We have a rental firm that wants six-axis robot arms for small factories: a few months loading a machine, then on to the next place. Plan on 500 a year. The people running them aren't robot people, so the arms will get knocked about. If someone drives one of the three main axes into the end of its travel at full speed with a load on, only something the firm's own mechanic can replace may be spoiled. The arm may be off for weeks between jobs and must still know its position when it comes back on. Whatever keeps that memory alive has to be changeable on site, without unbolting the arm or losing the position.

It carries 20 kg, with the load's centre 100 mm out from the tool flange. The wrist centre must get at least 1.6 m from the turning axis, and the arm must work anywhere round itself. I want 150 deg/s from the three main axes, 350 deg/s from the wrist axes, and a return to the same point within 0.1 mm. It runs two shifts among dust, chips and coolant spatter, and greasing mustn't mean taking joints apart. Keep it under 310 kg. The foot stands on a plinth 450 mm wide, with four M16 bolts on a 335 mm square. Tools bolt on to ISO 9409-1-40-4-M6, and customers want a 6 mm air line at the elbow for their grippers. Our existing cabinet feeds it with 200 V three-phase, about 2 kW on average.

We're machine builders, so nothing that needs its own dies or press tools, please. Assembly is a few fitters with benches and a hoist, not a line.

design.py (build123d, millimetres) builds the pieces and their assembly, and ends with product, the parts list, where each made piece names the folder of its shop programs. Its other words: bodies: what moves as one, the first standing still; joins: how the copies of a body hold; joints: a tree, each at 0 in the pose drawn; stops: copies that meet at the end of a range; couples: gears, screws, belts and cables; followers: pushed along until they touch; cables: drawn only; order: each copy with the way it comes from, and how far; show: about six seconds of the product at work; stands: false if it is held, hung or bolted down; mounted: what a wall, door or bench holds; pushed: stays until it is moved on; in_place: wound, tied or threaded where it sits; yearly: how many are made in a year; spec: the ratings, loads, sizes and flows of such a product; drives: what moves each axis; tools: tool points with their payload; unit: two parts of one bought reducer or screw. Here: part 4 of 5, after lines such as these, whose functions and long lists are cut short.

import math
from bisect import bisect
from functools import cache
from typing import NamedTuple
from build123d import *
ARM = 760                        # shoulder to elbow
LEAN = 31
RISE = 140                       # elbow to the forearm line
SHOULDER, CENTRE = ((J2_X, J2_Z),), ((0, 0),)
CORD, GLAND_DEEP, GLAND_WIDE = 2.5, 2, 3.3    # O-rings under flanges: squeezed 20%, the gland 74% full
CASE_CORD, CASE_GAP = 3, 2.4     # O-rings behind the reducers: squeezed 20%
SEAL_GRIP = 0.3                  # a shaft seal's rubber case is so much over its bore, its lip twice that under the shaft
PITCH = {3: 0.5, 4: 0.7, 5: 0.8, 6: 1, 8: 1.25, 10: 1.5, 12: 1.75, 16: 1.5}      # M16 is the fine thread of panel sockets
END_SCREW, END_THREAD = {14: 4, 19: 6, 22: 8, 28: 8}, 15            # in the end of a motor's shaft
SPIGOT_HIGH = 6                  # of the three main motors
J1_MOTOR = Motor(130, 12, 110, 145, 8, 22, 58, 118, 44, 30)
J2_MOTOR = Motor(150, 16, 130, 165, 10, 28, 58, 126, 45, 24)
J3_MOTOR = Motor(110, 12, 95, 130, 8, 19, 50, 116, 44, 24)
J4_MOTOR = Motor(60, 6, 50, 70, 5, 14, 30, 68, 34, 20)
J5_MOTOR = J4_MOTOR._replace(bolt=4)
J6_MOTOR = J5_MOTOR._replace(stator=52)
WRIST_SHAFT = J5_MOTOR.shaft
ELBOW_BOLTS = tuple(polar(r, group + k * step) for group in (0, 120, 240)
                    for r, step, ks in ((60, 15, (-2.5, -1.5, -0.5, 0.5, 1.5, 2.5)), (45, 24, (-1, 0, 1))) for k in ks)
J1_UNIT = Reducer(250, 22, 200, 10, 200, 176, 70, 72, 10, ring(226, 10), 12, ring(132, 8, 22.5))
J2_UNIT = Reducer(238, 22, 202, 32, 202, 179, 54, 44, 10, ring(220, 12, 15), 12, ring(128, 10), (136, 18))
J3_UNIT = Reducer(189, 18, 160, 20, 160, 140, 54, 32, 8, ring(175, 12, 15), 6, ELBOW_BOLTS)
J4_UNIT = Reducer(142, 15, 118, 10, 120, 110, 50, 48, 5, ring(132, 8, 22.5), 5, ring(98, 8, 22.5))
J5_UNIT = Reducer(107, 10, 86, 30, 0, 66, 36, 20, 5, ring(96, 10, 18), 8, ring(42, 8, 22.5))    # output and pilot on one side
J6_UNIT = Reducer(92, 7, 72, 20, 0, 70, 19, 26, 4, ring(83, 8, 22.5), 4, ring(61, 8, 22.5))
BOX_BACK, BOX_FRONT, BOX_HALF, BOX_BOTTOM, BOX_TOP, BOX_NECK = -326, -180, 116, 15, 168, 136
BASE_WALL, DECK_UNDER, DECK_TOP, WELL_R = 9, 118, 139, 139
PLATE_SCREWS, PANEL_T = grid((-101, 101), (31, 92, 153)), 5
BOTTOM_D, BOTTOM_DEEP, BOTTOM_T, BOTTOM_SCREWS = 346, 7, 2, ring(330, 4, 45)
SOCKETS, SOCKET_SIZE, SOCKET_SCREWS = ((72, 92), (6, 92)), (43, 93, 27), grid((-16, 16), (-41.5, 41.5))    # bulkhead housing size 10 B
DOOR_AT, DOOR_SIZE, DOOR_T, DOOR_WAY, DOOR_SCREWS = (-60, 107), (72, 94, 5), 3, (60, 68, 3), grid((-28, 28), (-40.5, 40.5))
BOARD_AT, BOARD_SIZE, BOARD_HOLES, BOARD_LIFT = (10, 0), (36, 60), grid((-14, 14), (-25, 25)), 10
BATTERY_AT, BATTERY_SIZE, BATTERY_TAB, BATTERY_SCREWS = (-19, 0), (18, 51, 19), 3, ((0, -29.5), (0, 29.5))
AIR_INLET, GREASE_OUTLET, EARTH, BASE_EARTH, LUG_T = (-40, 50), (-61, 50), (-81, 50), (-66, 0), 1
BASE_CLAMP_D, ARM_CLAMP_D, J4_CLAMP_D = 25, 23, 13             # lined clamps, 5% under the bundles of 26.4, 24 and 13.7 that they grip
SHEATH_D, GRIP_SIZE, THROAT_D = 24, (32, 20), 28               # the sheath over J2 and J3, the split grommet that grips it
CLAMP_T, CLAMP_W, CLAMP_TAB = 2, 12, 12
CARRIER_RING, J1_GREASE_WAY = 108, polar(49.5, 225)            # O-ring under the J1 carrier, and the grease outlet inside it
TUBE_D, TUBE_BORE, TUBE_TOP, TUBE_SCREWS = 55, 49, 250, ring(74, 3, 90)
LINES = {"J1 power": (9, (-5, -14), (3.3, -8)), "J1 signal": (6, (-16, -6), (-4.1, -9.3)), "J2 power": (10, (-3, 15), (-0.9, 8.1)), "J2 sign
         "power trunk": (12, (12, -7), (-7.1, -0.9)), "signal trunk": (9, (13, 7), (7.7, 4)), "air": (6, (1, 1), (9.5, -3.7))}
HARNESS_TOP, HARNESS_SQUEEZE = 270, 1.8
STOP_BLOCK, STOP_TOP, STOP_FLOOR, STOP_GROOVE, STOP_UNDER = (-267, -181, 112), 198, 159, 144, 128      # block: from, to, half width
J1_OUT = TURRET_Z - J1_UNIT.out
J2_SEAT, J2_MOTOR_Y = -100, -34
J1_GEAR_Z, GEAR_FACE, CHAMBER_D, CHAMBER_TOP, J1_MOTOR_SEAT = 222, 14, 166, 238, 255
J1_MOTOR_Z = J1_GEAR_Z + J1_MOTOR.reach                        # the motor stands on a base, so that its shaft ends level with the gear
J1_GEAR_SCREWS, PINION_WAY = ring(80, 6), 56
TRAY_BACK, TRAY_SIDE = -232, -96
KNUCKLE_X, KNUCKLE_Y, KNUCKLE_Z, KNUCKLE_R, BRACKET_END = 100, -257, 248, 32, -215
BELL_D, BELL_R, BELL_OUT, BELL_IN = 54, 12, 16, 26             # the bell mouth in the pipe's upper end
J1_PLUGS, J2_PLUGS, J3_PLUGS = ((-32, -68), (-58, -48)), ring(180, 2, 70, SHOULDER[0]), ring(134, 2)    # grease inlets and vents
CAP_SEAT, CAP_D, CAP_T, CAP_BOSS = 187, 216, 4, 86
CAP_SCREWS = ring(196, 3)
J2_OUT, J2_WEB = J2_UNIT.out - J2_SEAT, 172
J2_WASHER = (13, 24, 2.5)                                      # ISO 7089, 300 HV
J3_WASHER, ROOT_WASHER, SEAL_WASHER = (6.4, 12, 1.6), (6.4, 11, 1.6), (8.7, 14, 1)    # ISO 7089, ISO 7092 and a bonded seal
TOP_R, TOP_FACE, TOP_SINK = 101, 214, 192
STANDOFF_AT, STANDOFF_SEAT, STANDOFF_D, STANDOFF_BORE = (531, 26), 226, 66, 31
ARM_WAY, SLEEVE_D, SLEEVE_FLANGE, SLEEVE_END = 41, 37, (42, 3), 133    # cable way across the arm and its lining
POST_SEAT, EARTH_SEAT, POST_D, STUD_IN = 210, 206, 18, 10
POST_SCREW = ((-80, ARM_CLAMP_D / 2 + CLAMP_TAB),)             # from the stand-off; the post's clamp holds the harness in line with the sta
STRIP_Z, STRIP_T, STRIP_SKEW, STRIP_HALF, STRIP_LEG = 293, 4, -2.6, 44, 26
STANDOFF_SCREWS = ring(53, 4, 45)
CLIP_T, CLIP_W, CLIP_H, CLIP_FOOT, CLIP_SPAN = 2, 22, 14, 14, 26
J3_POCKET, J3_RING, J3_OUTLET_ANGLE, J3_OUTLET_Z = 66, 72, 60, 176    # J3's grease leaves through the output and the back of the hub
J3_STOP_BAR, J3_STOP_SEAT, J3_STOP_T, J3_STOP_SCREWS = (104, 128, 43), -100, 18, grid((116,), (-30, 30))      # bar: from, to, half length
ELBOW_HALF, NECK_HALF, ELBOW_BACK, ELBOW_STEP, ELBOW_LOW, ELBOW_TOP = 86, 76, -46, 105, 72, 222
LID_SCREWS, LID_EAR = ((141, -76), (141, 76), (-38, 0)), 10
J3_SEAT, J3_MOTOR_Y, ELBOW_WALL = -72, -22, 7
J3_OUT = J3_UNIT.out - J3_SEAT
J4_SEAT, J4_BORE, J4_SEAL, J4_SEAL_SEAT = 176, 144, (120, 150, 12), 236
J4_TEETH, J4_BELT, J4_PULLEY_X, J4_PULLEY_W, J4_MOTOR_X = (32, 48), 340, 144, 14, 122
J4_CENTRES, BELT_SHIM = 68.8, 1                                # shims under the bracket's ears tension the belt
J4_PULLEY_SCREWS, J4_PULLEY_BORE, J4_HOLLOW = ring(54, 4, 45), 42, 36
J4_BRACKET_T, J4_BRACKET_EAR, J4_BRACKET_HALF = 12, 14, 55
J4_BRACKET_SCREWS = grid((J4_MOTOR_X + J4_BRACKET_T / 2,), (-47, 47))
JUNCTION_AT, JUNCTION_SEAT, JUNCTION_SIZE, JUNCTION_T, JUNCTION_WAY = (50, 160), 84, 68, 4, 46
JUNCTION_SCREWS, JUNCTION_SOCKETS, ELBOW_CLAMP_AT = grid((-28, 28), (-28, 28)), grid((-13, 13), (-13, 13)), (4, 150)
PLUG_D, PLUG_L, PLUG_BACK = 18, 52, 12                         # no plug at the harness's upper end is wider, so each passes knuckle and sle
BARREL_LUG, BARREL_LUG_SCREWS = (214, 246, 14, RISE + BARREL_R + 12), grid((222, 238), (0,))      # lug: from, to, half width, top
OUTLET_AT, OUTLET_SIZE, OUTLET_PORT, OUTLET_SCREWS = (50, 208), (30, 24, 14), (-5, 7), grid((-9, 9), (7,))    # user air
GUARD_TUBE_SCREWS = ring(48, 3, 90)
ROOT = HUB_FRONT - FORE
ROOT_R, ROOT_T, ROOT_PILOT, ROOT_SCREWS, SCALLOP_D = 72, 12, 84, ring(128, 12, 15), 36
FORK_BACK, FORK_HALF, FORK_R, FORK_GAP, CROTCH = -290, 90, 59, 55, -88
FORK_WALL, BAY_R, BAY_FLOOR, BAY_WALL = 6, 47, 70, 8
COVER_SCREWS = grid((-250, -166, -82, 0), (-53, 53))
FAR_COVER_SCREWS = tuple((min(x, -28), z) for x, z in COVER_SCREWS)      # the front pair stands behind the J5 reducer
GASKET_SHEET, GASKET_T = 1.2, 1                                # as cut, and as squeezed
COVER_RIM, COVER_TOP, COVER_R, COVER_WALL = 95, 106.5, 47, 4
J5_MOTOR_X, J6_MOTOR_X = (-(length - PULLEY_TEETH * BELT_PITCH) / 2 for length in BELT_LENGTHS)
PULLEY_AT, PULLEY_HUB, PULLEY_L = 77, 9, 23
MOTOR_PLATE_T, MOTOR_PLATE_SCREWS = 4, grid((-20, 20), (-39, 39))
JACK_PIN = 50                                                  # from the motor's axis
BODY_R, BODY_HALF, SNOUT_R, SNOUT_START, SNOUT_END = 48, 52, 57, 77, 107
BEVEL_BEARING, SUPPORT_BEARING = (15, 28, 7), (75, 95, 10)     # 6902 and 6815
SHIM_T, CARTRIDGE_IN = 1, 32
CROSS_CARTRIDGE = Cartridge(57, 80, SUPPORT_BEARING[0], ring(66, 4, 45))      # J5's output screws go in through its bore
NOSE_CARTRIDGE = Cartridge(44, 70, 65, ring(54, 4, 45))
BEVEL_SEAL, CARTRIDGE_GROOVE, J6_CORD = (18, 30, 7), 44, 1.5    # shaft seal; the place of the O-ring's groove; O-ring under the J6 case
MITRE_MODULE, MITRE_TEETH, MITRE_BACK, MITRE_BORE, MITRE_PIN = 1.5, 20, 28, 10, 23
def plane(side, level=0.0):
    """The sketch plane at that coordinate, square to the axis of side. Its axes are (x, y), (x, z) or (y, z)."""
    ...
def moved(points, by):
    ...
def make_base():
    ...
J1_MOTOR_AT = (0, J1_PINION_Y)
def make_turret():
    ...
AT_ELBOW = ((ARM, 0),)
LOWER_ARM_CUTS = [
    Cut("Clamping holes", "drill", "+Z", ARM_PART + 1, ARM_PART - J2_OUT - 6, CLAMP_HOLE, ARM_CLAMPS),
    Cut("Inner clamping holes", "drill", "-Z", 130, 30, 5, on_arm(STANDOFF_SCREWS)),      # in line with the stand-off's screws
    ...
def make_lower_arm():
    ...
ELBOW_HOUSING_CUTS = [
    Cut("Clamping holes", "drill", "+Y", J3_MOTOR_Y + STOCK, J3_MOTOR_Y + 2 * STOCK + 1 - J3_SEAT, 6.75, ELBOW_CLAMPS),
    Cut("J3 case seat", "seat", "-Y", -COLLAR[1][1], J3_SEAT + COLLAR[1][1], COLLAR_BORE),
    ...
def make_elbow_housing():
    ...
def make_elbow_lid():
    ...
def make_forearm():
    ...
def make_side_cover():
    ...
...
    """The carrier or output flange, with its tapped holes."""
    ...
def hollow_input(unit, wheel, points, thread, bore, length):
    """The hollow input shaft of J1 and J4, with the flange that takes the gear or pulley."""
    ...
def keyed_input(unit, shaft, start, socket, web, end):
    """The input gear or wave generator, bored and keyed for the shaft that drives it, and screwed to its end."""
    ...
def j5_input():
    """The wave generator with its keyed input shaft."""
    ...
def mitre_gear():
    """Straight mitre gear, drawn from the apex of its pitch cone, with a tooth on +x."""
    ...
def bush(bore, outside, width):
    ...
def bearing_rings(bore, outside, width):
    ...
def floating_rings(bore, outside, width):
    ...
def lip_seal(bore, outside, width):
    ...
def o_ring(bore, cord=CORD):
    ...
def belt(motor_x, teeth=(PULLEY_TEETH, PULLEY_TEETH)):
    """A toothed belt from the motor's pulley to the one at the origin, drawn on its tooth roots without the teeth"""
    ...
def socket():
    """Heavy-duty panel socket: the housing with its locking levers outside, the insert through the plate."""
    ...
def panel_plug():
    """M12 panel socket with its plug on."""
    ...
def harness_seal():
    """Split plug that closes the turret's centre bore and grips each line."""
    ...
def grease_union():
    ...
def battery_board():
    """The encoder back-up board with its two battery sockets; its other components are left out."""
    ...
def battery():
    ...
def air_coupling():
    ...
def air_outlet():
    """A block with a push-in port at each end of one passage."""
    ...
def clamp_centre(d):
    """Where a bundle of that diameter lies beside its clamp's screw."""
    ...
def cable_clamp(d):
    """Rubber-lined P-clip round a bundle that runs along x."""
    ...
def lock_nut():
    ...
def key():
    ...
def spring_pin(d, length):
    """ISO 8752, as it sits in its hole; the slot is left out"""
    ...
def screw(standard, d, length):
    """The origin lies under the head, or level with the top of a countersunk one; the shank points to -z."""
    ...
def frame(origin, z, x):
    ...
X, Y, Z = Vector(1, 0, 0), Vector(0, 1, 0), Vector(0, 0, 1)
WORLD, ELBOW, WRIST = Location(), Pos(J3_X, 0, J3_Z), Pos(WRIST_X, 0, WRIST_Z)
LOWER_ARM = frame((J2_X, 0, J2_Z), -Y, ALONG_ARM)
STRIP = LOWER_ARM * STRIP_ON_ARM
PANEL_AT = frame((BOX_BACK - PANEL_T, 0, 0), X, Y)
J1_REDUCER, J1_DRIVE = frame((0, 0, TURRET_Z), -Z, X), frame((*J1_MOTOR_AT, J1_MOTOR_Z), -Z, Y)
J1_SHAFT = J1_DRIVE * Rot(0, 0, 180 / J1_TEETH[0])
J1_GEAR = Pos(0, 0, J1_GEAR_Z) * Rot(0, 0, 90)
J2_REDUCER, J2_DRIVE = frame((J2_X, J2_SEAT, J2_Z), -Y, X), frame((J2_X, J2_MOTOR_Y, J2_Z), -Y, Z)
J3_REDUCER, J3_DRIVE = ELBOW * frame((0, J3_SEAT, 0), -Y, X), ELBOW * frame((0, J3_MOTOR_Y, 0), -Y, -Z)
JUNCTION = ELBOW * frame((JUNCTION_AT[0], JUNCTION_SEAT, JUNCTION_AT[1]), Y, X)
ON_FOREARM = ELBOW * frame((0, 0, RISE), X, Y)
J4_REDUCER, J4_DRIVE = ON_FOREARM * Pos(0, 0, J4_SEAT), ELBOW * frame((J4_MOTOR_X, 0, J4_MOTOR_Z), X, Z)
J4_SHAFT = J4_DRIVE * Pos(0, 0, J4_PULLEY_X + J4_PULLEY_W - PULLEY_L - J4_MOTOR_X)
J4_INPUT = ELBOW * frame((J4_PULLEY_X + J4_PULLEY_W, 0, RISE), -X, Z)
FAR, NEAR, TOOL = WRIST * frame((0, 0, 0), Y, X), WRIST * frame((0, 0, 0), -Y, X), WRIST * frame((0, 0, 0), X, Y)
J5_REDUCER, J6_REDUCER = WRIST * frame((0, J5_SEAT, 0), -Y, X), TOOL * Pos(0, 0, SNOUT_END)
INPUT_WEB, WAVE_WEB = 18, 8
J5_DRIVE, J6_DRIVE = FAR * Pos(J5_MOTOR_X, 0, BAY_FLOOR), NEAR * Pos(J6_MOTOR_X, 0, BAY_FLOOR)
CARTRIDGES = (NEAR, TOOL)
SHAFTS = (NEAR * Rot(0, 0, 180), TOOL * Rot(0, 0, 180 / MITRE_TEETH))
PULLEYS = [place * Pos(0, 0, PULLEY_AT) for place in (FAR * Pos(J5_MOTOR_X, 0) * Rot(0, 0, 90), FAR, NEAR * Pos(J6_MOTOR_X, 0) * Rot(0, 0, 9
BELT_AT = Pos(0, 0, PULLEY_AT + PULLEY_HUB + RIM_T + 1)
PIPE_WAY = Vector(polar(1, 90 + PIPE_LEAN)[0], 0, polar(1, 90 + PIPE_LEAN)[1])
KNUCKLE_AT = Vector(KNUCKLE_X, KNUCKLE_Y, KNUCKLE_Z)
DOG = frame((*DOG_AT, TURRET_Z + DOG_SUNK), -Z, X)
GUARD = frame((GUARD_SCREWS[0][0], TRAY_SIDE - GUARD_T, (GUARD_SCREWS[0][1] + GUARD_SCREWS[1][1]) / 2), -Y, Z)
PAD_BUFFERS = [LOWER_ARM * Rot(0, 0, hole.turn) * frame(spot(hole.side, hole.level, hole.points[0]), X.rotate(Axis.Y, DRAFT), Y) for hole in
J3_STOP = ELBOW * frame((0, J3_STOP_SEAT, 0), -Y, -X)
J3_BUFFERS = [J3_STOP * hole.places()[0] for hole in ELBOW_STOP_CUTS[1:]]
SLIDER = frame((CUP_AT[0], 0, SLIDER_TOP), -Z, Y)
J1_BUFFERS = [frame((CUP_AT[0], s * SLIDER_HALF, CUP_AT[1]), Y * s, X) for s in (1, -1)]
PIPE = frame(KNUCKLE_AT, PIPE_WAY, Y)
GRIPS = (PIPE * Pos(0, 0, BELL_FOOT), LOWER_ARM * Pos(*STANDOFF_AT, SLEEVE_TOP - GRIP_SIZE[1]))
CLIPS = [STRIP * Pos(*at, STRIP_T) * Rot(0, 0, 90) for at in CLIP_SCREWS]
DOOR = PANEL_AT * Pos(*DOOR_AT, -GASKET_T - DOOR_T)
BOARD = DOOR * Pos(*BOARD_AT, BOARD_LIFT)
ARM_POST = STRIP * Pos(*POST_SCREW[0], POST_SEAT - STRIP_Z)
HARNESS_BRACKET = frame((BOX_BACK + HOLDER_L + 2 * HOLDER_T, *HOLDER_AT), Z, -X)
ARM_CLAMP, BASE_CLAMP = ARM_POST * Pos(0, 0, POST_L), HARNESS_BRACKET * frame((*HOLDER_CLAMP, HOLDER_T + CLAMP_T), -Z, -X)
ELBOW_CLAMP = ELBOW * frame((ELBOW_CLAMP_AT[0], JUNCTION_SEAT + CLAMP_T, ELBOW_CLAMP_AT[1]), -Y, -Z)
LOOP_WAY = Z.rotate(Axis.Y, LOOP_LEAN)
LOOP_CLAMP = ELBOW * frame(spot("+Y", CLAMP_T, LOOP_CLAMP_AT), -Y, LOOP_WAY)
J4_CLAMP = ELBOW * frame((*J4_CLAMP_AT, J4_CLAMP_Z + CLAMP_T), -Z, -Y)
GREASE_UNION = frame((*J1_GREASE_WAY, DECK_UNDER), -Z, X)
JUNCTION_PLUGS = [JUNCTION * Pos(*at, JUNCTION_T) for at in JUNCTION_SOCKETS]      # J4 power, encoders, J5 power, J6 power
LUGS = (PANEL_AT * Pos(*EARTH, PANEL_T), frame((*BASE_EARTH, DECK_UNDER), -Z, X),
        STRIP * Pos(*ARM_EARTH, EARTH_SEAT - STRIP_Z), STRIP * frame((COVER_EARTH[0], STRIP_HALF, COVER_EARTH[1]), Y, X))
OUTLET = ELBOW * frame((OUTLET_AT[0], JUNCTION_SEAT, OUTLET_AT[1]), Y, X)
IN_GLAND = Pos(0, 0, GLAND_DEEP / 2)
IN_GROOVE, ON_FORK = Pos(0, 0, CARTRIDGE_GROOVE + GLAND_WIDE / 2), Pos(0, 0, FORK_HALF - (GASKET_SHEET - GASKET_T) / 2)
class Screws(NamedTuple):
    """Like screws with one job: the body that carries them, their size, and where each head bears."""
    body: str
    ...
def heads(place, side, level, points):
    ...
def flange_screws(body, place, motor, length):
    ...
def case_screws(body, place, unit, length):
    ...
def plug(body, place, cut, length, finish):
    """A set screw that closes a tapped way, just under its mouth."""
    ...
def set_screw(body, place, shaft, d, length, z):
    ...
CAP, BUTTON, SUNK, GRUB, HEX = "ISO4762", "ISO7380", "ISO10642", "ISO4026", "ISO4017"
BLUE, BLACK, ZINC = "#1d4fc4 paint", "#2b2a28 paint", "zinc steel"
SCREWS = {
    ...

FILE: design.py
    "J2 input screw": Screws("J2 rotor", CAP, 8, 30, heads(J2_DRIVE, "+Z", J2_MOTOR.reach + INPUT_WEB, CENTRE)),
    "J2 motor screw": flange_screws("turret", J2_DRIVE, J2_MOTOR, 30),
    "J2 grease plug": Screws("turret", BUTTON, 8, 10, heads(WORLD, "+Y", J2_MOTOR_Y, J2_PLUGS), ZINC),
    "J2 output screw": Screws("lower arm", CAP, 12, 40, heads(LOWER_ARM, "+Z", J2_WEB + J2_WASHER[2], J2_UNIT.out_points)),
    "Cap screw": Screws("lower arm", SUNK, 4, 12, heads(LOWER_ARM, "+Z", CAP_SEAT + CAP_T, CAP_SCREWS), BLUE),
    "Arm earth screw": Screws("lower arm", CAP, 5, 8, heads(LUGS[2], "+Z", LUG_T, CENTRE), ZINC),
    "Cover earth screw": Screws("lower arm", CAP, 5, 6, heads(LUGS[3], "+Z", LUG_T, CENTRE), ZINC),
    "J2 outlet plug": Screws("lower arm", GRUB, OUTPUT_PORT, 12, heads(LOWER_ARM, "+Z", J2_OUT, CENTRE), ZINC),
    "J3 outlet plug": plug("lower arm", LOWER_ARM, J3_OUTLET[1], 8, BLUE),
    "Stand off screw": Screws("lower arm", CAP, 6, 80, heads(STRIP, "+Z", STRIP_T, STANDOFF_SCREWS), BLUE),
    "Arm post stud": Screws("lower arm", GRUB, 6, 2 * STUD_IN, heads(ARM_POST, "+Z", STUD_IN, CENTRE)),
    "Post screw": Screws("lower arm", SUNK, 4, 16, heads(STRIP, "+Z", STRIP_T, POST_SCREW), BLUE),
    "Clip screw": Screws("lower arm", BUTTON, 4, 6, [h for clip in CLIPS for h in heads(clip, "+Z", CLIP_T, CENTRE)], BLUE),
    "J3 output screw": Screws("lower arm", CAP, 6, 80, heads(LOWER_ARM, "+Z", TOP_SINK + J3_WASHER[2], moved(ELBOW_BOLTS, AT_ELBOW[0]))),
    "J3 case screw": case_screws("elbow", J3_REDUCER, J3_UNIT, 35),
    "Elbow stop screw": Screws("elbow", CAP, 12, 45, heads(J3_STOP, "+Z", J3_STOP_T, J3_STOP_SCREWS)),
    "J3 input screw": Screws("J3 rotor", CAP, 6, 30, heads(J3_DRIVE, "+Z", J3_MOTOR.reach + INPUT_WEB, CENTRE)),
    "J3 motor screw": flange_screws("elbow", J3_DRIVE, J3_MOTOR, 25),
    "J3 grease plug": Screws("elbow", BUTTON, 6, 8, heads(ELBOW, "+Y", J3_MOTOR_Y, J3_PLUGS), ZINC),
    "J4 case screw": case_screws("elbow", J4_REDUCER, J4_UNIT, 25),
    "J4 pulley screw": Screws("J4 input", SUNK, 4, 20, heads(J4_INPUT, "+Z", J4_PULLEY_W, J4_PULLEY_SCREWS)),
    "J4 set screw": set_screw("J4 rotor", J4_SHAFT, J4_MOTOR.shaft, 4, 5, PULLEY_HUB / 2),
    "J4 motor screw": flange_screws("elbow", J4_DRIVE, J4_MOTOR, 16),
    "J4 bracket screw": Screws("elbow", CAP, 5, 25, heads(ELBOW, "+Z", ELBOW_TOP + BELT_SHIM + J4_BRACKET_EAR, J4_BRACKET_SCREWS)),
    "Lid screw": Screws("elbow", SUNK, 6, 20, heads(ELBOW, "+Z", ELBOW_TOP + 8, LID_SCREWS)),
    "Junction screw": Screws("elbow", CAP, 4, 12, heads(JUNCTION, "+Z", JUNCTION_T, JUNCTION_SCREWS)),
    "Elbow clamp screw": Screws("elbow", CAP, 4, 10, heads(ELBOW_CLAMP, "-Z", 0, CENTRE)),
    "Loop clamp screw": Screws("elbow", CAP, 4, 10, heads(LOOP_CLAMP, "-Z", 0, CENTRE)),
    "J4 clamp screw": Screws("elbow", CAP, 4, 10, heads(J4_CLAMP, "-Z", 0, CENTRE)),
    "Lug screw": Screws("elbow", BUTTON, 5, 8, heads(ELBOW, "+Z", BARREL_LUG[3], BARREL_LUG_SCREWS), BLUE),
    "J4 vent plug": plug("elbow", ELBOW, J4_VENT, 8, BLUE),
    "Air outlet screw": Screws("elbow", CAP, 4, 20, heads(OUTLET, "+Z", OUTLET_SIZE[2], OUTLET_SCREWS)),
    "Guard tube screw": Screws("forearm", BUTTON, 4, 8, heads(ON_FOREARM, "+Z", GUARD_TUBE_END, GUARD_TUBE_SCREWS)),
    "J4 hub screw": Screws("forearm", CAP, 5, 20, heads(ON_FOREARM, "+Z", HUB_SINK, J4_UNIT.out_points)),
    "Root screw": Screws("forearm", CAP, 6, 25, heads(WRIST, "+X", ROOT + ROOT_T + ROOT_WASHER[2], ROOT_SCREWS)),
    "J5 case screw": Screws("forearm", CAP, J5_UNIT.case_bolt, 20, heads(J5_REDUCER, "-Z", -J5_UNIT.thick, J5_UNIT.case_points)),
    "J5 motor screw": flange_screws("forearm", J5_DRIVE, J5_MOTOR, 10),
    "J6 motor screw": flange_screws("forearm", J6_DRIVE, J6_MOTOR, 10),
    "Motor plate screw": Screws("forearm", CAP, 4, 12, [h for drive in (J5_DRIVE, J6_DRIVE) for h in heads(drive, "+Z", MOTOR_PLATE_T, MOTOR_PLATE_SCREWS)]),
    "Jack screw": Screws("forearm", HEX, 4, 12, [h for drive in (J5_DRIVE, J6_DRIVE) for h in heads(drive, "-X", JACK_PIN - 3 - 12, ((0, JACK_Z),))]),
    "Cover screw": Screws("forearm", BUTTON, 4, 12, [h for side, points in ((FAR, FAR_COVER_SCREWS), (NEAR, COVER_SCREWS)) for h in heads(side, "+Z", COVER_RIM - 0.5, points)]),
    "J5 motor pulley screw": set_screw("J5 rotor", PULLEYS[0], WRIST_SHAFT, 4, 5, PULLEY_HUB / 2),
    "J5 pulley screw": set_screw("J5 input", PULLEYS[1], WRIST_SHAFT, 4, 5, PULLEY_HUB / 2),
    "J6 motor pulley screw": set_screw("J6 rotor", PULLEYS[2], WRIST_SHAFT, 4, 5, PULLEY_HUB / 2),
    "J6 pulley screw": set_screw("cross shaft", PULLEYS[3], WRIST_SHAFT, 4, 5, PULLEY_HUB / 2),
    "J5 output screw": Screws("wrist", BUTTON, J5_UNIT.out_bolt, 20, heads(WRIST, "-Y", J5_WEB - SEAL_WASHER[2], J5_UNIT.out_points)),
    "Wrist grease plug": Screws("wrist", GRUB, 6, 8, [place for _, tap in WRIST_PORTS for place in plug("wrist", WRIST, tap, 8, BLUE).places], BLUE),
    "Cartridge screw": Screws("wrist", CAP, 4, 30, [h for place, size in zip(CARTRIDGES, (CROSS_CARTRIDGE, NOSE_CARTRIDGE)) for h in heads(place, "+Z", BAY_FLOOR + RETAINER_T, size.screws)]),
    "J6 input screw": Screws("J6 input", CAP, 4, 16, heads(TOOL, "+Z", SHAFT_END + WAVE_WEB, CENTRE)),
    "J6 case screw": Screws("wrist", CAP, 4, 20, heads(TOOL, "+Z", NOSE_SINK, J6_UNIT.case_points)),
    "Flange screw": Screws("flange", CAP, 4, 16, heads(TOOL, "+Z", FLANGE_SINK, J6_UNIT.out_points)),
}


def screws(name):
    group = SCREWS[name]
    return [place * screw(group.standard, group.d, group.length) for place in group.places]


def case_ring(place, unit):
    return place * Pos(0, 0, -unit.rear - CASE_GAP / 2) * o_ring(unit.pilot - 2 * CASE_CORD, CASE_CORD)


def several(piece, places):
    return [place * piece for place in places]


if __name__ == "__main__":
    bevel_inner, bevel_outer = bearing_rings(*BEVEL_BEARING)
    support_inner, support_outer = floating_rings(*SUPPORT_BEARING)
    bevel_bearings = [place * Pos(0, 0, z) for place in CARTRIDGES for z in (BEARING_IN, BEARING_OUT)]
    support = NEAR * Pos(0, 0, BAY_FLOOR - SUPPORT_BEARING[2])
    assembly = Compound(children=[
        WORLD * make_base(),  # Base-1
        Pos(0, 0, BOTTOM_DEEP - BOTTOM_T) * make_bottom_plate(),  # Bottom plate-1
        WORLD * make_centre_tube(),  # Centre tube-1
        Pos(0, 0, DECK_UNDER) * IN_GLAND * o_ring(TUBE_D),  # Centre tube O ring-1
        Pos(0, 0, J1_OUT - GLAND_DEEP) * IN_GLAND * o_ring(CARRIER_RING),  # Carrier O ring-1
        WORLD * make_tube_liner(),  # Tube liner-1
        GREASE_UNION * grease_union(),  # Grease union-1
        SLIDER * make_stop_slider(),  # Stop slider-1
        *several(make_j1_buffer(), J1_BUFFERS),  # J1 buffer
        Pos(0, 0, STOP_TOP) * make_stop_cover(),  # Stop cover-1
        HARNESS_BRACKET * make_harness_bracket(),  # Harness bracket-1
        BASE_CLAMP * cable_clamp(BASE_CLAMP_D),  # Base cable clamp-1
        *several(bush(5.3, 10, LUG_T), LUGS),  # Earth lug
        PANEL_AT * make_connector_plate(),  # Connector plate-1
        PANEL_AT * frame((*SOCKETS[0], 0), -Z, X) * socket(),  # Power socket-1
        PANEL_AT * frame((*SOCKETS[1], 0), -Z, X) * socket(),  # Encoder socket-1
        PANEL_AT * frame((*AIR_INLET, 0), -Z, X) * air_coupling(),  # Air inlet-1
        PANEL_AT * Pos(*AIR_INLET, PANEL_T) * lock_nut(),  # Air inlet nut-1
        PANEL_AT * frame((*GREASE_OUTLET, 0), -Z, X) * air_coupling(),  # Grease outlet-1
        PANEL_AT * Pos(*GREASE_OUTLET, PANEL_T) * lock_nut(),  # Grease outlet nut-1
        PANEL_AT * Pos(*DOOR_AT, -(GASKET_SHEET + GASKET_T) / 2) * make_hatch_gasket(),  # Hatch gasket-1
        DOOR * make_battery_hatch(),  # Battery hatch-1
        *several(bush(3, 4.2, BOARD_LIFT), [DOOR * Pos(*at) for at in moved(BOARD_HOLES, BOARD_AT)]),  # Board spacer
        BOARD * battery_board(),  # Battery board-1
        DOOR * Pos(*BATTERY_AT, DOOR_T) * battery(),  # Battery-1
        J1_REDUCER * reducer_case(J1_UNIT),  # J1 reducer case-1
        J1_REDUCER * reducer_output(J1_UNIT),  # J1 reducer carrier-1
        J1_REDUCER * Rot(0, 0, 90) * hollow_input(J1_UNIT, J1_WHEEL, J1_GEAR_SCREWS, 5, TUBE_D + 2, 45),  # J1 reducer input-1
        case_ring(J1_REDUCER, J1_UNIT),  # J1 O ring-1
        J1_GEAR * make_j1_centre_gear(),  # J1 centre gear-1
        Pos(0, 0, CHAMBER_TOP + 8) * Rot(180, 0, 0) * lip_seal(TUBE_D, 72, 8),  # Centre seal-1
        WORLD * make_turret(),  # Turret-1
        WORLD * harness_seal(),  # Harness seal-1
        Pos(*J1_MOTOR_AT, J1_MOTOR_SEAT - SPIGOT_HIGH) * make_j1_motor_base(),  # J1 motor base-1
        *several(o_ring(J1_MOTOR.pilot), [J1_DRIVE * Pos(0, 0, z) * IN_GLAND for z in (0, J1_MOTOR_Z - J1_MOTOR_SEAT)]),  # J1 motor O ring
        J1_DRIVE * motor_stator(J1_MOTOR),  # J1 motor stator-1
        J1_SHAFT * motor_rotor(J1_MOTOR),  # J1 motor rotor-1
        J1_DRIVE * motor_brake(J1_MOTOR),  # J1 brake-1
        J1_DRIVE * motor_encoder(J1_MOTOR),  # J1 encoder-1
        J1_SHAFT * make_j1_pinion(),  # J1 pinion-1
        DOG * make_stop_dog(),  # Stop dog-1
        plane("+Y", TRAY_SIDE).location * make_cable_guard(),  # Cable guard-1
        GUARD * make_guard_clamp(),  # Guard clamp-1
        frame(KNUCKLE_AT, Y, PIPE_WAY) * make_knuckle(),  # Knuckle-1
        PIPE * make_guide_pipe(),  # Guide pipe-1
        PIPE * make_bell_mouth(),  # Bell mouth-1
        *several(bush(ARM_CLAMP_D, GRIP_SIZE[0] + SEAL_GRIP, GRIP_SIZE[1]), GRIPS),  # Cable grip
        J2_REDUCER * reducer_case(J2_UNIT),  # J2 reducer case-1
        J2_REDUCER * Rot(0, 0, 90 + LEAN) * reducer_output(J2_UNIT),  # J2 reducer output-1

        J2_REDUCER * Rot(0, 0, 90) * keyed_input(J2_UNIT, J2_MOTOR.shaft, -54, J2_SEAT - J2_MOTOR_Y + J2_MOTOR.reach, INPUT_WEB, 22),  # J2 reducer input-1
        case_ring(J2_REDUCER, J2_UNIT),  # J2 O ring-1
        J2_DRIVE * IN_GLAND * o_ring(J2_MOTOR.pilot),  # J2 motor O ring-1
        J2_DRIVE * motor_stator(J2_MOTOR),  # J2 motor stator-1
        J2_DRIVE * motor_rotor(J2_MOTOR),  # J2 motor rotor-1
        J2_DRIVE * motor_brake(J2_MOTOR),  # J2 brake-1
        J2_DRIVE * motor_encoder(J2_MOTOR),  # J2 encoder-1
        LOWER_ARM * make_lower_arm(),  # Lower arm-1
        *several(bush(*J2_WASHER), heads(LOWER_ARM, "+Z", J2_WEB, J2_UNIT.out_points)),  # J2 output washer
        LOWER_ARM * Pos(0, 0, CAP_SEAT) * make_shoulder_cap(),  # Shoulder cap-1
        *several(make_pad_buffer(), PAD_BUFFERS),  # Pad buffer
        ARM_POST * make_post(),  # Post-1
        LOWER_ARM * Pos(ARM, 0, J3_OUT) * IN_GLAND * o_ring(J3_RING),  # J3 output O ring-1
        *several(bush(*J3_WASHER), heads(LOWER_ARM, "+Z", TOP_SINK, moved(ELBOW_BOLTS, AT_ELBOW[0]))),  # J3 output washer
        STRIP * Pos(0, 0, -STANDOFF_L) * make_stand_off(),  # Stand off-1
        LOWER_ARM * Pos(*STANDOFF_AT) * make_cable_sleeve(),  # Cable sleeve-1
        *several(cable_clamp(ARM_CLAMP_D), (ARM_CLAMP, ELBOW_CLAMP, LOOP_CLAMP)),  # Arm cable clamp
        STRIP * make_cable_cover(),  # Cable cover-1
        *several(make_hose_clip(), CLIPS),  # Hose clip
        J3_REDUCER * reducer_case(J3_UNIT),  # J3 reducer case-1
        J3_REDUCER * Rot(0, 0, 90 + LEAN) * reducer_output(J3_UNIT),  # J3 reducer output-1
        J3_REDUCER * Rot(0, 0, -90) * keyed_input(J3_UNIT, J3_MOTOR.shaft, -40, J3_SEAT - J3_MOTOR_Y + J3_MOTOR.reach, INPUT_WEB, 34),  # J3 reducer input-1
        case_ring(J3_REDUCER, J3_UNIT),  # J3 O ring-1
        J3_DRIVE * IN_GLAND * o_ring(J3_MOTOR.pilot),  # J3 motor O ring-1
        J3_DRIVE * motor_stator(J3_MOTOR),  # J3 motor stator-1
        J3_DRIVE * motor_rotor(J3_MOTOR),  # J3 motor rotor-1
        J3_DRIVE * motor_brake(J3_MOTOR),  # J3 brake-1
        J3_DRIVE * motor_encoder(J3_MOTOR),  # J3 encoder-1
        ELBOW * make_elbow_housing(),  # Elbow housing-1
        ELBOW * make_elbow_lid(),  # Elbow lid-1
        J3_STOP * make_elbow_stop(),  # Elbow stop-1
        *several(make_elbow_buffer(), J3_BUFFERS),  # Elbow buffer
        JUNCTION * make_junction_plate(),  # Junction plate-1
        *several(panel_plug(), [JUNCTION_PLUGS[0], *JUNCTION_PLUGS[2:]]),  # Motor plug
        JUNCTION_PLUGS[1] * panel_plug(),  # Encoder plug-1
        OUTLET * air_outlet(),  # Air outlet-1
        J4_CLAMP * cable_clamp(J4_CLAMP_D),  # J4 cable clamp-1
        J4_REDUCER * reducer_case(J4_UNIT),  # J4 reducer case-1
        J4_REDUCER * reducer_output(J4_UNIT),  # J4 reducer output-1
        J4_REDUCER * hollow_input(J4_UNIT, J4_PULLEY, J4_PULLEY_SCREWS, 4, J4_HOLLOW, 44),  # J4 reducer input-1
        J4_INPUT * make_j4_pulley(),  # J4 pulley-1
        J4_INPUT * Rot(0, 0, 180) * Pos(0, 0, RIM_T + 1) * belt(-J4_CENTRES, J4_TEETH),  # J4 belt-1
        *several(make_belt_shim(), [ELBOW * Pos(*at, ELBOW_TOP) for at in J4_BRACKET_SCREWS]),  # Belt shim
        J4_DRIVE * Rot(0, 0, -90) * make_j4_bracket(),  # J4 bracket-1
        J4_DRIVE * motor_stator(J4_MOTOR),  # J4 motor stator-1
        J4_DRIVE * motor_rotor(J4_MOTOR),  # J4 motor rotor-1
        J4_DRIVE * motor_brake(J4_MOTOR),  # J4 brake-1
        J4_DRIVE * motor_encoder(J4_MOTOR),  # J4 encoder-1
        J4_SHAFT * make_j4_motor_pulley(),  # J4 motor pulley-1
        ON_FOREARM * Pos(0, 0, J4_SEAL_SEAT + J4_SEAL[2]) * Rot(180, 0, 0) * lip_seal(*J4_SEAL),  # J4 seal-1
        ON_FOREARM * make_j4_hub(),  # J4 hub-1
        ON_FOREARM * make_guard_tube(),  # Guard tube-1
        WRIST * make_forearm(),  # Forearm-1
        *several(bush(*ROOT_WASHER), heads(WRIST, "+X", ROOT + ROOT_T, ROOT_SCREWS)),  # Root washer
        FAR * ON_FORK * make_far_gasket(),  # Far gasket-1
        NEAR * ON_FORK * make_gasket(),  # Gasket-1
        FAR * make_far_side_cover(),  # Far side cover-1
        NEAR * make_side_cover(),  # Side cover-1
        *several(make_motor_plate(), (J5_DRIVE, J6_DRIVE)),  # Motor plate
        *several(spring_pin(6, 28), [drive * Pos(JACK_PIN, 0, -8) for drive in (J5_DRIVE, J6_DRIVE)]),  # Jack pin
        J5_DRIVE * motor_stator(J5_MOTOR),  # J5 motor stator-1
        J5_DRIVE * Rot(0, 0, 90) * motor_rotor(J5_MOTOR),  # J5 motor rotor-1
        J5_DRIVE * motor_brake(J5_MOTOR),  # J5 brake-1
        J5_DRIVE * motor_encoder(J5_MOTOR),  # J5 encoder-1
        J6_DRIVE * motor_stator(J6_MOTOR),  # J6 motor stator-1
        J6_DRIVE * Rot(0, 0, 90) * motor_rotor(J6_MOTOR),  # J6 motor rotor-1
        J6_DRIVE * motor_brake(J6_MOTOR),  # J6 brake-1
        J6_DRIVE * motor_encoder(J6_MOTOR),  # J6 encoder-1
        *several(make_pulley(), PULLEYS),  # Pulley
        *several(make_pulley_flange(), PULLEYS[::2]),  # Pulley flange
        FAR * BELT_AT * belt(J5_MOTOR_X),  # J5 belt-1
        NEAR * BELT_AT * belt(J6_MOTOR_X),  # J6 belt-1
        J5_REDUCER * reducer_case(J5_UNIT),  # J5 reducer case-1
        J5_REDUCER * reducer_output(J5_UNIT),  # J5 reducer output-1
        J5_REDUCER * j5_input(),  # J5 reducer input-1
        WRIST * make_wrist_body(),  # Wrist body-1
        *several(bush(*SEAL_WASHER), heads(WRIST, "-Y", J5_WEB, J5_UNIT.out_points)),  # J5 seal washer
        *several(lip_seal(*BEVEL_SEAL), [place * Pos(0, 0, CARTRIDGE_IN + BEVEL_SEAL[2]) * Rot(180, 0, 0) for place in CARTRIDGES]),  # Bevel seal
        NEAR * IN_GROOVE * o_ring(CROSS_CARTRIDGE.ring),  # Cross O ring-1
        TOOL * IN_GROOVE * o_ring(NOSE_CARTRIDGE.ring),  # Cartridge O ring-1
        *several(make_inner_spacer(), CARTRIDGES),  # Inner spacer
        J6_REDUCER * Pos(0, 0, -0.4 * J6_CORD) * o_ring(J6_UNIT.pilot, J6_CORD),  # J6 O ring-1
        NEAR * Pos(0, 0, BODY_HALF) * make_cross_shim(),  # Cross shim-1
        TOOL * Pos(0, 0, BODY_HALF) * make_shim(),  # Shim-1
        NEAR * make_cross_cartridge(),  # Cross cartridge-1
        TOOL * make_cartridge(),  # Cartridge-1
        *several(bevel_inner, bevel_bearings),  # Bevel bearing inner
        *several(bevel_outer, bevel_bearings),  # Bevel bearing outer
        *several(make_bearing_spacer(), CARTRIDGES),  # Bearing spacer
        NEAR * Pos(0, 0, BAY_FLOOR) * make_cross_retainer(),  # Cross retainer-1
        TOOL * Pos(0, 0, BAY_FLOOR) * make_retainer(),  # Retainer-1
        *several(make_bevel_shaft(), SHAFTS),  # Bevel shaft
        *several(mitre_gear(), SHAFTS),  # Mitre gear
        *several(spring_pin(3, 22), [place * frame((-11, 0, MITRE_PIN), X, Z) for place in SHAFTS]),  # Cross pin
        *several(bush(*CIRCLIP), [place * Pos(0, 0, BAY_FLOOR) for place in SHAFTS]),  # Circlip
        *several(key(), SHAFTS),  # Key
        support * support_inner,  # Support bearing inner-1
        support * support_outer,  # Support bearing outer-1
        J6_REDUCER * reducer_case(J6_UNIT),  # J6 reducer case-1
        J6_REDUCER * reducer_output(J6_UNIT),  # J6 reducer output-1
        SHAFTS[1] * Pos(0, 0, SNOUT_END) * keyed_input(J6_UNIT, WRIST_SHAFT, PULLEY_AT + 1 - SNOUT_END, SHAFT_END - SNOUT_END, WAVE_WEB, 5),  # J6 reducer input-1
        TOOL * make_nose_ring(),  # Nose ring-1
        TOOL * make_tool_flange(),  # Tool flange-1
        *screws("J1 carrier screw"),  # J1 carrier screw
        *screws("Centre tube screw"),  # Centre tube screw
        *screws("Bottom plate screw"),  # Bottom plate screw
        *screws("Connector plate screw"),  # Connector plate screw
        *screws("Socket screw"),  # Socket screw
        *screws("Board screw"),  # Board screw
        *screws("Battery screw"),  # Battery screw
        *screws("Hatch screw"),  # Hatch screw
        *screws("Stop cover screw"),  # Stop cover screw
        *screws("J1 buffer screw"),  # J1 buffer screw
        *screws("Plate earth screw"),  # Plate earth screw
        *screws("Base earth screw"),  # Base earth screw
        *screws("Harness bracket screw"),  # Harness bracket screw
        *screws("Deck plug"),  # Deck plug
        *screws("Base clamp screw"),  # Base clamp screw
        *screws("Vent plug"),  # Vent plug
        *screws("J1 case screw"),  # J1 case screw
        *screws("J1 gear screw"),  # J1 gear screw
        *screws("J1 set screw"),  # J1 set screw
        *screws("J1 motor screw"),  # J1 motor screw
        *screws("J1 grease plug"),  # J1 grease plug
        *screws("J1 vent plug"),  # J1 vent plug
        *screws("Dog screw"),  # Dog screw
        *screws("Guard screw"),  # Guard screw
        *screws("Knuckle screw"),  # Knuckle screw
        *screws("Bell mouth screw"),  # Bell mouth screw
        *screws("J2 case screw"),  # J2 case screw
        *screws("J2 input screw"),  # J2 input screw
        *screws("J2 motor screw"),  # J2 motor screw
        *screws("J2 grease plug"),  # J2 grease plug
        *screws("J2 output screw"),  # J2 output screw
        *screws("Cap screw"),  # Cap screw
        *screws("Arm earth screw"),  # Arm earth screw
        *screws("Cover earth screw"),  # Cover earth screw
        *screws("J2 outlet plug"),  # J2 outlet plug
        *screws("J3 outlet plug"),  # J3 outlet plug
        *screws("Stand off screw"),  # Stand off screw
        *screws("Arm post stud"),  # Arm post stud
        *screws("Post screw"),  # Post screw
        *screws("Clip screw"),  # Clip screw
        *screws("J3 output screw"),  # J3 output screw
        *screws("J3 case screw"),  # J3 case screw
        *screws("Elbow stop screw"),  # Elbow stop screw
        *screws("J3 input screw"),  # J3 input screw
        *screws("J3 motor screw"),  # J3 motor screw
        *screws("J3 grease plug"),  # J3 grease plug
        *screws("J4 case screw"),  # J4 case screw
        *screws("J4 pulley screw"),  # J4 pulley screw
        *screws("J4 set screw"),  # J4 set screw
        *screws("J4 motor screw"),  # J4 motor screw
        *screws("J4 bracket screw"),  # J4 bracket screw
        *screws("Lid screw"),  # Lid screw
        *screws("Junction screw"),  # Junction screw
        *screws("Elbow clamp screw"),  # Elbow clamp screw
        *screws("Loop clamp screw"),  # Loop clamp screw
        *screws("J4 clamp screw"),  # J4 clamp screw
        *screws("Lug screw"),  # Lug screw
        *screws("J4 vent plug"),  # J4 vent plug
        *screws("Air outlet screw"),  # Air outlet screw
        *screws("Guard tube screw"),  # Guard tube screw
        *screws("J4 hub screw"),  # J4 hub screw
        *screws("Root screw"),  # Root screw
        *screws("J5 case screw"),  # J5 case screw
        *screws("J5 motor screw"),  # J5 motor screw
        *screws("J6 motor screw"),  # J6 motor screw
        *screws("Motor plate screw"),  # Motor plate screw
        *screws("Jack screw"),  # Jack screw
        *screws("Cover screw"),  # Cover screw
        *screws("J5 motor pulley screw"),  # J5 motor pulley screw
        *screws("J5 pulley screw"),  # J5 pulley screw
        *screws("J6 motor pulley screw"),  # J6 motor pulley screw
        *screws("J6 pulley screw"),  # J6 pulley screw
        *screws("J5 output screw"),  # J5 output screw
        *screws("Wrist grease plug"),  # Wrist grease plug
        *screws("Cartridge screw"),  # Cartridge screw
        *screws("J6 input screw"),  # J6 input screw
        *screws("J6 case screw"),  # J6 case screw
        *screws("Flange screw"),  # Flange screw
    ])


# ================================================================ product
def copies(*names):
    """All copies of each group of screws, the first copy of any other piece, or the copy named."""
    return [copy for name in names for copy in ([f"{name}-{k + 1}" for k in range(len(SCREWS[name].places))] if name in SCREWS else [name if "-" in name else name + "-1"])]


def numbered(name, count):
    return [f"{name}-{k + 1}" for k in range(count)]


def made(material, finish, *names):
    return {name: {"folder": name.lower().replace(" ", "_"), "material": material, "finish": finish} for name in names}


def female(d, points, start, end):
    return [{"male": False, "d": d, "pitch": PITCH[d], "from": [*p, start], "to": [*p, end]} for p in points]


def male(d, start, end):
    return {"threads": [{"male": True, "d": d, "pitch": PITCH[d], "from": [0, 0, start], "to": [0, 0, end]}]}


def servo(axis, motor, watts, torque, rpm, brake, grams):
    name = f"AC servo motor {watts} W 200 V, {torque} N m, up to {rpm} rpm, with shaft seal, 24 V holding brake of {brake} N m and 17 bit absolute encoder"
    shares = {"motor stator": 0.55, "motor rotor": 0.22, "brake": 0.19, "encoder": 0.04}
    parts = {f"{axis} {part}": bought(f"{name} ({axis})", "steel", BLACK, round(grams * share)) for part, share in shares.items()}
    parts[f"{axis} motor rotor"].update(finish="steel", threads=female(END_SCREW[motor.shaft], CENTRE, motor.reach, motor.reach - END_THREAD))
    return parts


def reducer(axis, name, unit, grams, output="output", input_threads=(), port_thread=()):
    common, small = {"bought": name, "material": "steel", "finish": "steel"}, 0.03 if grams > 9000 else 0.06
    return {f"{axis} reducer case": {**common, "grams": round(grams * 0.4)},
            f"{axis} reducer {output}": {**common, "grams": round(grams * (0.6 - small)), "threads": [*female(unit.out_bolt, unit.out_points, unit.out, unit.out - output_thread(unit)), *port_thread]},
            f"{axis} reducer input": {**common, "grams": round(grams * small), **({"threads": input_threads} if input_threads else {})}}


def bought(name, material, finish, grams):
    return {"bought": name, "material": material, "finish": finish, "grams": grams}


def hinge(name, on, moves, place, axis, span=None):
    return {"name": name, "type": "hinge", "on": on, "moves": moves, "at": list(place.position), "axis": list(axis), **({"range": span} if span else {})}


def put(side, travel, *names):
    return {"put": copies(*names), "from": list(side), "travel": travel}


def fasten(name, part=slice(None), travel=0):
    group = SCREWS[name]
    return {"put": copies(name)[part], "from": list(Plane(group.places[part][0]).z_dir), "travel": travel or group.length + 30}


def reach_in(copy, *moves):
    """A piece that is brought in from the side."""
    return {"put": [copy], "path": [list(move) for move in moves]}


def group(name, first, *steps):
    return {"group": name, "steps": [{"put": copies(*first)}, *steps]}


def fit(name, side, travel):
    return {"put": ["@" + name], "from": list(side), "travel": travel}


def buffers(name, places):
    return [put(Plane(place).z_dir, 20, f"{name}-{k + 1}") for k, place in enumerate(places)]


def motor_parts(axis):
    return [f"{axis} {part}" for part in ("motor stator", "motor rotor", "brake", "encoder")]


def reducer_parts(axis, output="output"):
    return [f"{axis} reducer {part}" for part in ("case", output, "input")]


def x_of(place):
    return Plane(place).x_dir


def cartridge_steps(k, housing, shim, seal, *more):
    """A bevel cartridge is built on the bench: bearings and spacers from outside; seal, shaft and gear from inside. The shaft is pressed in against the outer bearing's inner ring."""
    n, out, across = f"-{k + 1}", Plane(CARTRIDGES[k]).z_dir, x_of(SHAFTS[k])
    return [group("shaft" + n[1], ["Bevel shaft" + n], put(-out, 30, "Mitre gear" + n), put(across, 30, "Cross pin" + n)),
            group("cartridge" + n[1], [housing], put(-out, 20, "Bevel seal" + n), put(out, 50, "Bearing spacer" + n), put(out, 50, f"Bevel bearing inner-{2 * k + 1}", f"Bevel bearing outer-{2 * k + 1}"),
                  put(out, 50, "Inner spacer" + n), put(out, 30, f"Bevel bearing inner-{2 * k + 2}", f"Bevel bearing outer-{2 * k + 2}"), fit("shaft" + n[1], -out, 90),
                  {"put": ["Circlip" + n], "in_place": "opened"}, put(across, 20, "Key" + n), put(-out, 60, shim), {"put": copies(seal), "in_place": "opened"}, *more)]


def wrist_motor_steps(k, axis, out, gasket, cover):
    n = f"-{k + 1}"
    return [group(axis + " plate", ["Motor plate" + n], fasten("Jack screw", slice(k, k + 1))),
            group(axis + " pulley", [f"Pulley-{2 * k + 1}"], put(out, 20, "Pulley flange" + n)),
            group(axis + " drive", motor_parts(axis), fit(axis + " plate", out, 40), fasten(axis + " motor screw"),
                  fit(axis + " pulley", out, 40), fasten(axis + " motor pulley screw")),
            put(out, 40, "Jack pin" + n), fit(axis + " drive", out, 140),
            {"put": copies(axis + " belt"), "in_place": "wound"},      # slipped over both pulleys, then tensioned by the jack screw
            fasten("Motor plate screw", slice(4 * k, 4 * k + 4)),
            put(out, 20, gasket), put(out, 30, cover), fasten("Cover screw", slice(8 * k, 8 * k + 8))]


RATIO = {"J1": 36.75, "J2": 156, "J3": 129, "J4": 50, "J5": 80, "J6": 50}      # of the reducers
J2_WASHERS, J3_WASHERS = numbered("J2 output washer", len(J2_UNIT.out_points)), numbered("J3 output washer", len(ELBOW_BOLTS))
ROOT_WASHERS, SEAL_WASHERS = numbered("Root washer", len(ROOT_SCREWS)), numbered("J5 seal washer", len(J5_UNIT.out_points))
PLUGS = [*numbered("Motor plug", 3), "Encoder plug-1"]
BODIES = {
    "base": ["Base", "Bottom plate", "Centre tube", "Connector plate", "Power socket", "Encoder socket", "Air inlet", "Air inlet nut", *(f"Board spacer-{k + 1}" for k in range(4)),
             "Battery board", "Battery", "J1 reducer carrier", "Centre tube O ring", "Carrier O ring", "Harness bracket", "Base cable clamp", "Earth lug-1", "Earth lug-2",
             "Tube liner", "Grease union", "Grease outlet", "Grease outlet nut", "Stop cover", "Battery hatch", "Hatch gasket"],
    "stop slider": ["Stop slider", *numbered("J1 buffer", 2)],
    "turret": ["Turret", "J1 reducer case", "J1 O ring", "Centre seal", "J1 motor stator", "J1 brake", "J1 encoder", "Stop dog", "Cable guard", "Guard clamp", "Knuckle", "Guide pipe", "Bell mouth", "Cable grip",
               "Harness seal", "J1 motor base", *numbered("J1 motor O ring", 2), "J2 reducer case", "J2 O ring", "J2 motor O ring", "J2 motor stator", "J2 brake", "J2 encoder"],
    "J1 gear": ["J1 centre gear", "J1 reducer input"],
    "J1 rotor": ["J1 motor rotor", "J1 pinion"],
    "J2 rotor": ["J2 motor rotor", "J2 reducer input"],
    "lower arm": ["Lower arm", "J2 reducer output", "Shoulder cap", "Stand off", "Post", "Cable cover", "Hose clip-1", "Hose clip-2", "Hose clip-3", "J3 reducer output",
                  "Cable sleeve", "Cable grip-2", "Arm cable clamp", "Earth lug-3", "Earth lug-4", "J3 output O ring", *numbered("Pad buffer", 2), *J2_WASHERS, *J3_WASHERS],
    "elbow": ["Elbow housing", "Elbow lid", "Junction plate", *PLUGS, "Air outlet", "J3 reducer case", "J3 O ring", "J3 motor O ring", "J3 motor stator", "J3 brake", "J3 encoder",
              "J4 reducer case", "J4 seal", "J4 bracket", "J4 motor stator", "J4 brake", "J4 encoder", "J4 belt", *numbered("Belt shim", 2),
              "Arm cable clamp-2", "Arm cable clamp-3", "J4 cable clamp", "Elbow stop", *numbered("Elbow buffer", 2)],
    "J3 rotor": ["J3 motor rotor", "J3 reducer input"],
    "J4 input": ["J4 pulley", "J4 reducer input"],
    "J4 rotor": ["J4 motor rotor", "J4 motor pulley"],
    "forearm": ["Forearm", "J4 hub", "Guard tube", "J4 reducer output", "Gasket", "Far gasket", "Side cover", "Far side cover", *numbered("Motor plate", 2), *numbered("Jack pin", 2),
                "J5 motor stator", "J5 brake", "J5 encoder", "J6 motor stator", "J6 brake", "J6 encoder", "J5 belt", "J6 belt", "J5 reducer case", "Support bearing outer", *ROOT_WASHERS],
    "J5 rotor": ["J5 motor rotor", "Pulley-1", "Pulley flange-1"],
    "J5 input": ["J5 reducer input", "Pulley-2"],
    "J6 rotor": ["J6 motor rotor", "Pulley-3", "Pulley flange-2"],
    "wrist": ["Wrist body", "J5 reducer output", "Shim", "Cartridge", "Retainer", "Cartridge O ring", "Cross shim", "Cross cartridge", "Cross retainer", "Cross O ring",
              *numbered("Bearing spacer", 2), *numbered("Bevel seal", 2), *(f"Bevel bearing outer-{k + 1}" for k in range(4)), "Support bearing inner", "J6 reducer case", "J6 O ring", "Nose ring", *SEAL_WASHERS],
    "cross shaft": ["Bevel shaft-1", "Mitre gear-1", "Cross pin-1", "Circlip-1", "Key-1", "Bevel bearing inner-1", "Bevel bearing inner-2", "Inner spacer-1", "Pulley-4"],
    "J6 input": ["Bevel shaft-2", "Mitre gear-2", "Cross pin-2", "Circlip-2", "Key-2", "Bevel bearing inner-3", "Bevel bearing inner-4", "Inner spacer-2", "J6 reducer input"],
    "flange": ["Tool flange", "J6 reducer output"],
}


def via(body, place, point, heading):
    """A point of a cable's way and its heading there, both in the coordinates of place."""
    on = Plane(place)
    return [body, [round(v, 1) for v in on.from_local_coords(tuple(point))], [round(v, 3) for v in (on.from_local_coords(tuple(heading)) - on.origin).normalized()]]


def cable(d, through, finish="black rubber"):
    return {"d": d, "finish": finish, "through": through}


def up_through_j1(start, line):
    """From the connector plate through the clamp on its bracket; then 0.7 m free, in a bow round the base and up the lined tube, to the seal on the turret: J1 twists it by 260 degrees a metre."""
    _, lane, (side, up) = LINES[line]
    y, z = clamp_centre(BASE_CLAMP_D)
    round_base = [via("base", WORLD, (x + side * heading[1], y_ - side * heading[0], BOW_Z + up), heading) for (x, y_), heading in J1_BOW]
    return [via("base", WORLD, start, X), *(via("base", BASE_CLAMP, (x, y + side, z - up), X) for x in (-CLAMP_W / 2, CLAMP_W)), *round_base,
            via("base", WORLD, (*lane, LINER_FOOT), Z), via("turret", WORLD, (*lane, TUBE_TOP), Z), via("turret", WORLD, (*lane, HARNESS_TOP), Z)]


def bow(body, place, start, way_on, offset):
    """A line that keeps its offset from the middle of a bundle, which sets out with that heading and runs through points with their headings."""
    points, heading, offset = [], Vector(start), Vector(offset)
    for point, onward in way_on:
        offset = offset.rotate(Axis((0, 0, 0), heading.cross(Vector(onward))), heading.get_angle(Vector(onward)))
        heading = Vector(onward)
        points.append(via(body, place, Vector(point) + offset, heading))
    return points


def over_j2(side=0, drop=0):
    """From the grip in the bell mouth, in a free bow of 785 mm, to the clamp under the head of the long cover; the two are 570 mm apart at most."""
    y, z = clamp_centre(ARM_CLAMP_D)
    return [*(via("turret", PIPE, (drop, side, along), Z) for along in (BELL_FOOT, BELL_TOP - BELL_R)),
            *bow("lower arm", LOWER_ARM, X, J2_BOW, (0, side, -drop)),
            *(via("lower arm", ARM_CLAMP, (x, y + side, z - drop), X) for x in (-CLAMP_W / 2, CLAMP_W))]


def over_j3(side=0, drop=0):
    """From the grip in the sleeve, in a free loop of 680 mm that winds about J3, to the clamp behind the collar, on the side away from the stop block."""
    y, z = clamp_centre(ARM_CLAMP_D)
    return [*(via("lower arm", STRIP, (-drop, side, along - STRIP_Z), -Z) for along in (SLEEVE_TOP, SLEEVE_END + 4)), *bow("elbow", ELBOW, Y, J3_LOOP, (-side, 0, -drop)),
            *(via("elbow", LOOP_CLAMP, (x, y - side, z + drop), X) for x in (-CLAMP_W / 2, CLAMP_W / 2))]


def out_to_elbow(line):
    """Through column, bracket, knuckle and pipe, over J2, along the cover, across the lower arm, over J3, and on to the clamp on the elbow's far side."""
    lane, (side, drop) = LINES[line][1], TRUNKS[line]
    return [via("turret", WORLD, (lane[0] + 37, lane[1], 308 + drop), X), via("turret", WORLD, (KNUCKLE_X - 10 + side, -42, 298 + drop), (0.1, -1, -0.15)),
            via("turret", WORLD, (KNUCKLE_X - 6 + side, -116, 288 + drop), (0.1, -1, -0.3)), via("turret", PIPE, (66, side, drop), -X), via("turret", PIPE, (38 + drop, side, drop), -X),
            via("turret", PIPE, (drop, side, 38 + drop), Z), *over_j2(side, drop),
            via("lower arm", STRIP, (-50, side, clamp_centre(ARM_CLAMP_D)[1] - CLAMP_T - drop), X), *over_j3(side, drop),
            *bow("elbow", ELBOW, LOOP_WAY, J3_BOW, Y.cross(LOOP_WAY) * side - Y * drop), *in_elbow_clamp(side, drop)]


def in_elbow_clamp(side, drop):
    y, z = clamp_centre(ARM_CLAMP_D)
    return [via("elbow", ELBOW_CLAMP, (x, y + side, z + drop), -X) for x in (CLAMP_W, -CLAMP_W)]


def to_plug(k):
    """From the elbow's clamp in a bow to a plug on the junction plate."""
    u, v = JUNCTION_SOCKETS[k]
    return [via("elbow", JUNCTION, (u / 4 - 70, v / 2 - 62, 62), Z), via("elbow", JUNCTION, (u - 30, v - 26, 104), (1, 0.9, 0)), via("elbow", JUNCTION_PLUGS[k], (0, 0, PLUG_L), -Z)]


def from_plug(k):
    return via("elbow", JUNCTION_PLUGS[k], (0, 0, -PLUG_BACK), -Z)


def through_j4(k, y, z):
    """From a socket through the clamp on the housing's floor, which keeps J4's twist off the contacts; then 0.6 m free, through the guard tube, in torsion cable for 360 degrees a metre."""
    middle, packed = clamp_centre(J4_CLAMP_D), 0.62
    return [from_plug(k), *(via("elbow", J4_CLAMP, (x, middle[0] - packed * y, middle[1] - packed * z), X) for x in (-CLAMP_W / 2, CLAMP_W / 2)),
            via("elbow", ELBOW, (46, y - 46, RISE + z), X), via("elbow", ELBOW, (J4_PULLEY_X - 20, y, RISE + z), X), via("forearm", WRIST, (ROOT + 40, y, z), X)]


def into(body, place, motor, k):
    return via(body, place, plugs(motor)[k], X)


POLES = ((-1.25, "red plastic"), (1.25, "black plastic"))      # the back-up battery's leads
J2_BOW = (((153, 122, 151), (0.1, 0.2, -1)), ((239, 188, 46), (1, 0.4, -0.1)), ((349, 201, 118), (0.4, -0.3, 1)), ((347, 108, 237), (0.2, -1, 0.5)))
J3_LOOP = (((68, -6, -262), (-0.6, 1, -0.7)), ((-55, 75, -294), (-1, 0.2, 0.3)), ((-156, 57, -174), (-0.1, -0.3, 1)))
J3_BOW = (((-66, 56, 65), (0.2, 1, 0.1)), ((-34, 100, 98), (0.7, 0.2, 1)))
J1_BOW, BOW_Z = (((-120, 56), (1, 0, 0)), ((10, 100), (1, 0, 0)), ((112, 10), (0, -1, 0)), ((66, -40), (-1, 0, 0))), 42      # in the base
TRUNKS = {"power trunk": (-4.5, 0), "signal trunk": (6, 0), "air": (2, -7.2)}      # their places in the bundle along the arm
INSERT_X = BOX_BACK - PANEL_T + 20
POWER, SIGNAL = ([(INSERT_X, y, z + dz) for dz in (-16, 0, 16)] for y, z in SOCKETS)

# Rails, all from the cabinet (not part of the arm), which holds the six drives, the stop circuit and the contactors:
#   motors   200 V three-phase, one drive each, by the power socket; peak 28 A (J1), 30 A (J2), 17 A (J3), 8 A (J4, J5), 5 A (J6)
#            poles of 10 A for each phase: three for J1 and J2, two for J3, one for the others; with the brakes that is 40 of the socket's 42
#   brakes   24 V, 3.2 A in all, one brake output each, in the motors' cables; the stop circuit opens this rail and the drives' contactors
#   encoders 5 V, 0.9 A, one serial input each, by the encoder socket; 3.6 V back-up from the battery through the battery board
#   earth    from the power socket's earth pole to the connector plate and the base; each motor's earth core bonds the link that it sits on;
#            a branch of the power trunk's earth core, 2.5 mm2, bonds the lower arm and its cable cover, and through their screws the stand-off and the post
# The ties that hold the leads beside each motor and in the turret's bracket are not drawn
# J1 and J2 have their own cables; J3 to J6 share a power trunk and a signal trunk, which part behind the elbow's clamp: to the J3 motor, and to four plugs on the junction plate.
# Earth lead and grease hose lie in service loops, so that the connector plate comes 140 mm out with both on; the board's lead lets the hatch come as far.
# The harness is made and tested whole, and drawn in from the connector plate, its slim plugs first and one after another.
CABLES = [
    cable(9, [*up_through_j1(POWER[2], "J1 power"), via("turret", WORLD, (-3, -16, 385), Z), into("turret", J1_DRIVE, J1_MOTOR, 0)]),
    cable(6, [*up_through_j1(SIGNAL[2], "J1 signal"), via("turret", WORLD, (-14, -6, 430), Z), into("turret", J1_DRIVE, J1_MOTOR, 1)]),
    cable(10, [*up_through_j1(POWER[1], "J2 power"), via("turret", WORLD, (55, 22, 322), X), via("turret", WORLD, (112, 85, 322), (0.3, 1, 0)), into("turret", J2_DRIVE, J2_MOTOR, 0)]),
    cable(6, [*up_through_j1(SIGNAL[1], "J2 signal"), via("turret", WORLD, (50, 22, 335), X), via("turret", WORLD, (105, 105, 340), (0.3, 1, 0.1)), into("turret", J2_DRIVE, J2_MOTOR, 1)]),
    cable(12, [*up_through_j1(POWER[0], "power trunk"), *out_to_elbow("power trunk"), *to_plug(0)]),
    cable(9, [*up_through_j1(SIGNAL[0], "signal trunk"), *out_to_elbow("signal trunk"), *to_plug(1)]),
    cable(6, [*up_through_j1((BOX_BACK - PANEL_T + 12, *AIR_INLET), "air"), *out_to_elbow("air"), via("elbow", OUTLET, (-OUTLET_SIZE[0] / 2, *OUTLET_PORT), X)], "blue plastic"),      # user air
    cable(SHEATH_D, over_j2()), cable(SHEATH_D, over_j3()), cable(SHEATH_D, in_elbow_clamp(0, 0)),      # wrap-round abrasion sheaths, and a cuff of the same in the last clamp
    cable(6, [via("base", GREASE_UNION, (0, 0, 16), Z), via("base", WORLD, (12, -58, 68), (1, -1, 0)), via("base", WORLD, (-10, -122, 62), -X), via("base", WORLD, (-150, -58, 52), -X),
              via("base", PANEL_AT, (*GREASE_OUTLET, 12), -Z)], "white plastic"),      # J1's spent grease
    *(cable(6, [*in_elbow_clamp(*TRUNKS["power trunk"]), *to_plug(k)]) for k in (2, 3)),
    *(cable(d, [*in_elbow_clamp(*TRUNKS[trunk]), via("elbow", ELBOW, (-48, 122, 198), (-1, 1, 0)), via("elbow", ELBOW, (-56, y, 152), (0.7, -0.2, -1)), into("elbow", J3_DRIVE, J3_MOTOR, k)])
      for k, trunk, d, y in ((0, "power trunk", 8, 151), (1, "signal trunk", 6, 158))),
    *(cable(d, [from_plug(k), via("elbow", ELBOW, (22, y, z), (-0.5, -1, k)), into("elbow", J4_DRIVE, J4_MOTOR, k)]) for k, d, y, z in ((0, 6, 22, 156), (1, 5, 36, 160))),
    *(cable(d, [*through_j4(socket_, -4.5, -4.5 * s), via("forearm", WRIST, (FORK_BACK - 5, -6, -34 * s), X), via("forearm", WRIST, (J6_MOTOR_X + 26, -34, -34.5 * s), X),
                into("forearm", J5_DRIVE, J5_MOTOR, k)]) for k, socket_, d, s in ((0, 2, 6, 1), (1, 1, 5, -1))),
    *(cable(d, [*through_j4(socket_, 4.5, 4.5 * s), via("forearm", WRIST, (FORK_BACK - 10, 24, 22 * s), X), into("forearm", J6_DRIVE, J6_MOTOR, k)])
      for k, socket_, d, s in ((0, 3, 6, 1), (1, 1, 5, -1))),
